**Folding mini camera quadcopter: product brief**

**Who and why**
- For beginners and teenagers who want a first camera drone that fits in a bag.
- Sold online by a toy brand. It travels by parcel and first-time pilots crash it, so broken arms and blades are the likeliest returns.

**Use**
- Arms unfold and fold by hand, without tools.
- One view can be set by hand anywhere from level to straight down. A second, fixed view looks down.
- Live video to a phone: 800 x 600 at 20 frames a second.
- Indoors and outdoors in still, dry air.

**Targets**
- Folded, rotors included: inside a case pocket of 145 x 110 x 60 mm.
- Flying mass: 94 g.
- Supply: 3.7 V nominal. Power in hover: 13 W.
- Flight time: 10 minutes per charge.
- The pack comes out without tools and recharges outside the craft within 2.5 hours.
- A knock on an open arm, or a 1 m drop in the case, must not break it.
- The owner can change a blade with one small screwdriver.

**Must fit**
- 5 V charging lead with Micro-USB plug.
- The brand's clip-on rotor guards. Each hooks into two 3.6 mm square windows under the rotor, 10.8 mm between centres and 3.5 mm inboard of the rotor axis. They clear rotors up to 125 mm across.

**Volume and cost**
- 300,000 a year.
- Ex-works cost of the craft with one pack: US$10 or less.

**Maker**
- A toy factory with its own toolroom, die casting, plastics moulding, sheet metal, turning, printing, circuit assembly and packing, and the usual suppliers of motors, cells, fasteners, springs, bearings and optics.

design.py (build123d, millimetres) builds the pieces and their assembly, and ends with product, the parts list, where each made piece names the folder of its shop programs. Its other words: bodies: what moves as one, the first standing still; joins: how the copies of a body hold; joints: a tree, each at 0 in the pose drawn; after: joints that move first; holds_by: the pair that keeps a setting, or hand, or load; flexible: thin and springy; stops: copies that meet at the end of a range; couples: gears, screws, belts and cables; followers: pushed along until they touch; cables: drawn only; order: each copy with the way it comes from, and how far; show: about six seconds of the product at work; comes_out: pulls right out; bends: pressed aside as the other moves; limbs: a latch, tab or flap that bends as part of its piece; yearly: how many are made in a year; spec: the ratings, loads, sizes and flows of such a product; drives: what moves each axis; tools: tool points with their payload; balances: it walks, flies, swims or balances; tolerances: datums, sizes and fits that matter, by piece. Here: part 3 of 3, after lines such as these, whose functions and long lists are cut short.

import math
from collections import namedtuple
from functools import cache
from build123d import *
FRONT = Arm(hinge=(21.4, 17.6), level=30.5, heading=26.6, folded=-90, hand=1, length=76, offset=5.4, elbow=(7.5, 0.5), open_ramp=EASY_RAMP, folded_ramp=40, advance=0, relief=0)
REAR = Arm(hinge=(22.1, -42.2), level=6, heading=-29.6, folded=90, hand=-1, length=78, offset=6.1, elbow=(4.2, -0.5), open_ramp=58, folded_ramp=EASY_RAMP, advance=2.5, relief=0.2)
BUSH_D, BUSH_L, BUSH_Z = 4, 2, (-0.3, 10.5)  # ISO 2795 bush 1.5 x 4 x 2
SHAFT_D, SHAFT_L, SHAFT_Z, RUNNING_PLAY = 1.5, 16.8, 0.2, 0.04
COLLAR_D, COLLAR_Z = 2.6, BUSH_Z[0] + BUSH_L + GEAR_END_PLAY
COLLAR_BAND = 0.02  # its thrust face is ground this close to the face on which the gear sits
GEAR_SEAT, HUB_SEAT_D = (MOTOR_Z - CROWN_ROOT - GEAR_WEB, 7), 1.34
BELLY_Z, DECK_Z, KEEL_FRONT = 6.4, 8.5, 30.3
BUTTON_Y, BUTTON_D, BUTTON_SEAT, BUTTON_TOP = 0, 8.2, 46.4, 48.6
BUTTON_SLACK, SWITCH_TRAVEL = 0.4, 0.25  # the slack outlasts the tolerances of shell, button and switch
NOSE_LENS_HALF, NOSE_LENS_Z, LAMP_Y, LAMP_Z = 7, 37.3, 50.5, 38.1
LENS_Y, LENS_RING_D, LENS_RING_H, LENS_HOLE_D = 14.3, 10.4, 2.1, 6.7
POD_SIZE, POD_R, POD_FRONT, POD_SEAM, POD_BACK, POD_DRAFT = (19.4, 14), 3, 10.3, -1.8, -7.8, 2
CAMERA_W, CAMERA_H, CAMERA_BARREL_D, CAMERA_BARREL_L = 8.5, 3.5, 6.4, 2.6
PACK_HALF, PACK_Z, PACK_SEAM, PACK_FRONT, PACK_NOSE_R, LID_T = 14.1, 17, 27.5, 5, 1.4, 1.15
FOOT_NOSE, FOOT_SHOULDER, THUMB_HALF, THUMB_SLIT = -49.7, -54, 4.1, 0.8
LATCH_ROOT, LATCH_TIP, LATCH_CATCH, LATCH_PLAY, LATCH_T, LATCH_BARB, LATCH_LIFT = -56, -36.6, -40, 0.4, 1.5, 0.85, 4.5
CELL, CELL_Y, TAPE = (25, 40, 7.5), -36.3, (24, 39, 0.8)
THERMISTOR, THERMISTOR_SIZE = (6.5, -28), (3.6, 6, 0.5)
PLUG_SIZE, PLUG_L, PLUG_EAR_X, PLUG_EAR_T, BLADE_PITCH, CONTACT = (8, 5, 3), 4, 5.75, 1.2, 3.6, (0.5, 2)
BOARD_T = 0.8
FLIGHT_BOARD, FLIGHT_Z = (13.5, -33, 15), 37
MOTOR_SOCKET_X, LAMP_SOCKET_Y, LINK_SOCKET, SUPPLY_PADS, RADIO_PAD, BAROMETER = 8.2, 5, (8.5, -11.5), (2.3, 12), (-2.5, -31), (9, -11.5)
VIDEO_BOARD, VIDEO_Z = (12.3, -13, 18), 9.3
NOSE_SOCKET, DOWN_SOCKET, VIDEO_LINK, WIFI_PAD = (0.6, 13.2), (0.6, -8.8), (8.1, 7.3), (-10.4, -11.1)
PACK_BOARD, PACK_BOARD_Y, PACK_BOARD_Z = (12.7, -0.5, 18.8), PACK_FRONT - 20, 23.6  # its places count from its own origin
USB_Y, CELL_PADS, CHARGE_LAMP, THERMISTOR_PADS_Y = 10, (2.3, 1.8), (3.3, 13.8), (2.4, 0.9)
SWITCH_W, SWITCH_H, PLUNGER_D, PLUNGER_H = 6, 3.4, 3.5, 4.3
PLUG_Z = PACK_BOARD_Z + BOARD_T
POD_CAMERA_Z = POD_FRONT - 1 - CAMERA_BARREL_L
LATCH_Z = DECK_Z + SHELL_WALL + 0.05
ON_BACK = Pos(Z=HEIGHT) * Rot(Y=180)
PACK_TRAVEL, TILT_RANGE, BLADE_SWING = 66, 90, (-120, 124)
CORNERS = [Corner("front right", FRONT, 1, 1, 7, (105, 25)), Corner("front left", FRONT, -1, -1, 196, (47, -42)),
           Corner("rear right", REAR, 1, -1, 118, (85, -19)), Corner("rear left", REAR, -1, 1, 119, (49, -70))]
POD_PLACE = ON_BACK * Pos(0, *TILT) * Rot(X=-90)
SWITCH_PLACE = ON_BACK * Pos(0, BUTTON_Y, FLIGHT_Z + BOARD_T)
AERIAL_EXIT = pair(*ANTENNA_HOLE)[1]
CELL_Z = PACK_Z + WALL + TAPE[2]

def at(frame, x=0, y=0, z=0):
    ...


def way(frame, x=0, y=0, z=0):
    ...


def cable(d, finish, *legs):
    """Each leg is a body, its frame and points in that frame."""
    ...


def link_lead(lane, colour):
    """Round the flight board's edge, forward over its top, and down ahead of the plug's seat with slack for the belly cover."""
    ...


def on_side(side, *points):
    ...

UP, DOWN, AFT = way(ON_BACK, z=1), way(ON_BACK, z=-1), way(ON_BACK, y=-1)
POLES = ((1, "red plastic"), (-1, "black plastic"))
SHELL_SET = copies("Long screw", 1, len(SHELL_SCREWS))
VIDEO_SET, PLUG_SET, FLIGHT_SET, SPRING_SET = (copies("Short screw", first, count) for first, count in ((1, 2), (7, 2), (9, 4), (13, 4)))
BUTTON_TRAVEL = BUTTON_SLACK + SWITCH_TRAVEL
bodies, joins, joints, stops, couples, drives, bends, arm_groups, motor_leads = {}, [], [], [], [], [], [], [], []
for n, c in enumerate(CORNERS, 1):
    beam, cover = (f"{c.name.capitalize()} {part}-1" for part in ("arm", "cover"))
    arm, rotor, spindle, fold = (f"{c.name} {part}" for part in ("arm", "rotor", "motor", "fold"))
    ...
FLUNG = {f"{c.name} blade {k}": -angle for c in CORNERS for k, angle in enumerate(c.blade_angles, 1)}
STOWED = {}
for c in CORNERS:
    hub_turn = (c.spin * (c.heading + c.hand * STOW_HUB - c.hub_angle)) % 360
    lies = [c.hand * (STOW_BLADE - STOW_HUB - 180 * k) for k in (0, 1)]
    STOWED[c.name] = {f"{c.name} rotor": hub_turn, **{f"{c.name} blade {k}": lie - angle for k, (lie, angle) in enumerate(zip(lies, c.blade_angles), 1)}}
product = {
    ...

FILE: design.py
    "joins": [
        ["Light guide-1", "Upper shell-1", "glue"], ["Nose lens-1", "Lower shell-1", "glue"], ["Nose lamp-1", "Upper shell-1", "glue"],
        ["Cell thermistor-1", "Cell-1", "glue"], ["Switch-1", "Flight board-1", "solder"], ["Belly cover-1", "Lower shell-1", "snap"],
        ["Camera-1", "Belly cover-1", "glue"], ["Sticker-1", "Belly cover-1", "glue"], ["Camera-2", "Pod front-1", "glue"], ["Pod back-1", "Pod front-1", "glue"],
        ["Aerial sleeve-1", "Belly cover-1", "glue"], ["Cell tape-1", "Battery tray-1", "glue"], ["Cell-1", "Cell tape-1", "glue"], ["Battery socket-1", "Battery board-1", "solder"],
        ["Battery lid-1", "Battery tray-1", "weld"],  # ultrasonic; the bead that melts away is not drawn
        *joins],
    "joints": [
        *joints,
        {"name": "camera tilt", "type": "hinge", "on": "body", "moves": "camera", "at": at(POD_PLACE), "axis": way(ON_BACK, x=-1), "range": [0, TILT_RANGE],
         "holds_by": ["Friction ring-1", "Belly cover-1"]},
        {"name": "battery slide", "type": "slide", "on": "body", "moves": "battery", "at": at(ON_BACK, 0, CELL_Y, PACK_Z), "axis": AFT, "range": [0, PACK_TRAVEL],
         "comes_out": True, "after": {"battery latch": LATCH_LIFT}, "holds_by": ["Battery tray-1", "Lower shell-1"]},
        # The button floats between its seat and the plunger, which the switch's own dome pushes back
        {"name": "power button", "type": "slide", "on": "body", "moves": "button", "at": at(ON_BACK, 0, BUTTON_Y, BUTTON_SEAT), "axis": DOWN, "range": [0, BUTTON_TRAVEL], "holds_by": "hand"},
        {"name": "switch", "type": "slide", "on": "body", "moves": "plunger", "at": at(SWITCH_PLACE, z=PLUNGER_H), "axis": DOWN, "range": [0, SWITCH_TRAVEL],
         "holds_by": ["Switch plunger-1", "Switch-1"]}],
    "followers": [{"joint": "switch", "between": ["Switch plunger-1", "Button-1"], "toward": -1}],
    "stops": [
        *stops,
        {"joint": "camera tilt", "at": 0, "between": ["Pod front-1", "Lower shell-1"]},
        {"joint": "camera tilt", "at": TILT_RANGE, "between": ["Pod back-1", "Lower shell-1"]},
        {"joint": "battery slide", "at": 0, "between": ["Battery tray-1", "Battery plug-1"]},
        {"joint": "power button", "at": 0, "between": ["Button-1", "Upper shell-1"]},
        {"joint": "power button", "at": BUTTON_TRAVEL, "between": ["Button-1", "Switch plunger-1"]},
        {"joint": "switch", "at": SWITCH_TRAVEL, "between": ["Switch plunger-1", "Switch-1"]}],
    "bends": bends,
    "couples": couples,
    "drives": drives,
    # The heel's wall bends with the latch: 4 N on the thumb pad lifts the barb 1.2 mm; here the latch alone turns about its root
    "limbs": [{"name": "battery latch", "of": "Battery tray-1", "box": [[-THUMB_HALF - 0.3, LATCH_ROOT, 5], [THUMB_HALF + 0.3, LATCH_TIP + 1, LATCH_Z + 2]],
               "at": at(ON_BACK, 0, LATCH_ROOT, BELLY_Z + LATCH_T / 2), "axis": way(ON_BACK, x=1), "range": [0, LATCH_LIFT]}],
    "tolerances": {"Rotor shaft": {"datums": [[COLLAR_D / 2 - 0.1, 0, GEAR_SEAT[0] - SHAFT_Z], [(SHAFT_D - RUNNING_PLAY) / 2, 0, BUSH_Z[1] - SHAFT_Z]],
                                   "features": [{"at": [COLLAR_D / 2 - 0.1, 0, COLLAR_Z - SHAFT_Z], "place": COLLAR_BAND}]}},
    "tools": [{"on": "Camera-2", "at": at(POD_PLACE, z=POD_FRONT), "payload_kg": 0}],
    # Rails: VBAT, 3.7 V from the cell through the battery board's fuse and protection and the blade connector, 3.6 A hovering and 7.5 A at most;
    # 3.0 V at 60 mA from the flight board's regulator; on the video board 3.3 V at 0.5 A from a boost converter and regulator, and from that
    # 2.8 V and 1.2 V for the cameras; 5 V at 0.3 A from USB to the charger, which reads the cell's thermistor by its pair.
    # Each motor: one low-side MOSFET with flyback diode and its own current cut-out on the flight board, 1.8 A peak, by its pair through the arm's root to a keyed socket.
    # Red and white are plus, on the socket's pin 1. Seen from its shaft a red and blue motor turns clockwise, and drives blades A; a white and black one drives blades B.
    # Inertial sensor, barometer, radio, top lamps and button: on the flight board. Nose lamp: by its pair. Video board: by the four-core link.
    # Cameras: by flat cables to the video board. There are no brakes or encoders; the button, the firmware and the cut-outs stop the motors.
    # Cell and thermistor leads, aerials and the battery plug's pair are soldered to their boards on the bench; the other leads end in plugs that are not drawn
    "cables": [
        *motor_leads,
        *(cable(1.3, colour, ("body", ON_BACK, *on_side(side, (BLADE_PITCH / 2, PACK_FRONT + 5.6, PLUG_Z + 1.5), (1.9, 15, 26.2), (2.1, 19.4, 28.6), (2.2, 18.6, 32.2), (2.3, 14.6, 33),
                                                        (SUPPLY_PADS[0], SUPPLY_PADS[1] + 0.3, 35), (*SUPPLY_PADS, FLIGHT_Z)))) for side, colour in POLES),
        *(cable(1.3, colour, ("battery", ON_BACK, *on_side(side, (CELL_PADS[0], CELL_Y + CELL[1] / 2, 20.3), (CELL_PADS[0], PACK_BOARD_Y + 0.9, 21.3),
                                                           (CELL_PADS[0], PACK_BOARD_Y + CELL_PADS[1], PACK_BOARD_Z)))) for side, colour in POLES),
        *(cable(0.3, "white plastic", ("battery", ON_BACK, (THERMISTOR[0] + lane, THERMISTOR[1] + THERMISTOR_SIZE[1] / 2, CELL_Z + CELL[2] + 0.25), (THERMISTOR[0] + lane, -17, 26.7),
                                       (THERMISTOR[0] + lane / 2, PACK_BOARD_Y + y - 0.5, 26.2), (THERMISTOR[0], PACK_BOARD_Y + y, PLUG_Z))) for lane, y in zip((0.8, -0.8), THERMISTOR_PADS_Y)),
        *(cable(0.5, colour, ("body", ON_BACK, *on_side(side, (1.25, LAMP_Y - 4, LAMP_Z), (1.1, 43, 38.7), (0.7, 36, 41.9), (0.5, 28, 41.9), (0.5, 21, 36.6), (0.5, 16, 35.5), (0.5, LAMP_SOCKET_Y + 1, 35.5))))
          for side, colour in POLES),
        *(link_lead(lane, colour) for lane, colour in zip((-1.5, -0.5, 0.5, 1.5), ("red plastic", "black plastic", "yellow plastic", "white plastic"))),
        # The nose camera's cable stands in a loop behind the pod, which unrolls as it tilts; the belly camera's is folded round the board's rear edge on to its top face
        cable(0.15, "#b5651d plastic", ("camera", POD_PLACE, (0, 0, POD_CAMERA_Z - CAMERA_H), (0, 0, -2), (0, 0, POD_BACK), (0, -1, POD_BACK - 0.7)),
              ("body", ON_BACK, (0, 32.4, 19), (0, 31.6, 20.2), (0, 30.8, 19), (0, 30.7, 9.2), (0, 29.4, 7.6), (0, 25, 7.7), (NOSE_SOCKET[0], 20.5, 10.6), (NOSE_SOCKET[0], 18.4, 11.1), (NOSE_SOCKET[0], NOSE_SOCKET[1] + 1.5, 11.1))),
        cable(0.15, "#b5651d plastic", ("body", ON_BACK, (0, LENS_Y - CAMERA_W / 2, 8.3), (0, 8.2, 8.1), (0, -1.6, 7.7), (0, -2.2, 7.2), (0, -1.6, 6.7), (0, 6.2, 6.7), (0, 6.8, 6.2), (0, 6.2, 5.8), (0, 5, 5.8), (0, -6, 5.9),
                                        (DOWN_SOCKET[0], -12.6, 7.6), (DOWN_SOCKET[0], -14.3, 9.8), (DOWN_SOCKET[0], -13.2, 11.2), (DOWN_SOCKET[0], DOWN_SOCKET[1] - 1.5, 11.2))),
        cable(0.5, "#e6e0cc plastic", ("body", ON_BACK, (*WIFI_PAD, VIDEO_Z), (-11.4, -11.2, 8.5), (-13.1, -11.35, 8), (*AERIAL_EXIT, 6.8), (*AERIAL_EXIT, 5.1), (-13.5, -11.7, 3.6),
                                       (-12.2, -13.8, 2.3), (-7, -21, 3.4), (-1, -26.5, 5))),
        cable(0.5, "white plastic", ("body", ON_BACK, (*RADIO_PAD, FLIGHT_Z + BOARD_T), (-2.5, -32, 40.2), (-3.5, -36, 42.2), (-4, -44, 41.9), (-5, -51, 39.8), (-9, -54, 38.5)))],
    "order": [
        {"put": ["Upper shell-1"]},
        {"put": ["Light guide-1", "Button-1", "Nose lamp-1"], "from": DOWN, "travel": 35},
        {"group": "flight board", "steps": [{"put": ["Flight board-1"]}, {"put": ["Switch-1", "Switch plunger-1"], "from": UP, "travel": 6}]},
        {"put": ["@flight board"], "from": DOWN, "travel": 35},
        {"put": FLIGHT_SET, "from": DOWN, "travel": 30},
        *arm_groups,
        *({"put": [f"@{c.name} arm"], "from": DOWN, "travel": 45} for c in CORNERS),
        {"group": "lower shell", "steps": [{"put": ["Lower shell-1"]}, {"put": ["Nose lens-1", "Front spring-1", "Rear spring-1"], "from": UP, "travel": 35},
                                           {"put": SPRING_SET, "from": UP, "travel": 30}]},
        {"put": ["@lower shell"], "from": DOWN, "travel": 45},
        {"put": SHELL_SET, "from": DOWN, "travel": 15},
        {"put": ["Battery plug-1"], "from": DOWN, "travel": 8},  # it hangs from the flight board on its pair, and is reached through the hatch
        {"put": PLUG_SET, "from": DOWN, "travel": 30},
        {"group": "pod", "steps": [{"put": ["Pod front-1"]}, {"put": ["Camera-2"], "from": AFT, "travel": 14}, {"put": ["Pod back-1"], "from": AFT, "travel": 6},
                                   *({"put": [f"Friction ring-{n}"], "from": way(POD_PLACE, x=side), "travel": 4} for n, side in ((1, 1), (2, -1)))]},
        {"group": "belly", "steps": [
            {"put": ["Belly cover-1"]}, {"put": ["Camera-1", "Aerial sleeve-1"], "from": UP, "travel": 12}, {"put": ["Video board-1"], "from": UP, "travel": 10},
            {"put": VIDEO_SET, "from": UP, "travel": 10}, {"put": ["@pod"], "from": UP, "travel": 15}]},
        {"put": ["@belly"], "from": DOWN, "travel": 20},
        {"put": ["Sticker-1"], "from": DOWN, "travel": 10},
        {"group": "battery board", "steps": [{"put": ["Battery board-1"]}, {"put": ["Battery socket-1"], "from": UP, "travel": 6}]},
        {"group": "battery", "steps": [
            {"put": ["Battery tray-1"]}, {"put": ["Cell tape-1"], "from": UP, "travel": 20}, {"put": ["Cell-1"], "from": UP, "travel": 20},
            {"put": ["Cell thermistor-1"], "from": UP, "travel": 12}, {"put": ["@battery board"], "from": UP, "travel": 15}, {"put": ["Battery lid-1"], "from": UP, "travel": 12}]},
        {"put": ["@battery"], "from": AFT, "travel": PACK_TRAVEL}],
    "show": [
        {"move": {"power button": BUTTON_TRAVEL}, "seconds": 0.2},
        {"move": {"power button": 0, **FLUNG}, "light": True, "seconds": 0.5},
        {"move": {**{f"{c.name} rotor": 2160 for c in CORNERS}, "camera tilt": TILT_RANGE}, "seconds": 2.5, "steady": True},
        {"move": {**{name: value + 2160 * name.endswith("rotor") for pose in STOWED.values() for name, value in pose.items()}, "camera tilt": 0}, "seconds": 0.8},
        {"move": {f"{c.name} fold": c.swing for c in CORNERS if c.arm is REAR}, "seconds": 1},
        {"move": {f"{c.name} fold": c.swing for c in CORNERS if c.arm is FRONT}, "seconds": 1}],
    "spec": {"grams": 94, "volts": 3.7, "watts": 13, "run_hours": round(10 / 60, 3), "size": [None, None, 53.3]},
}
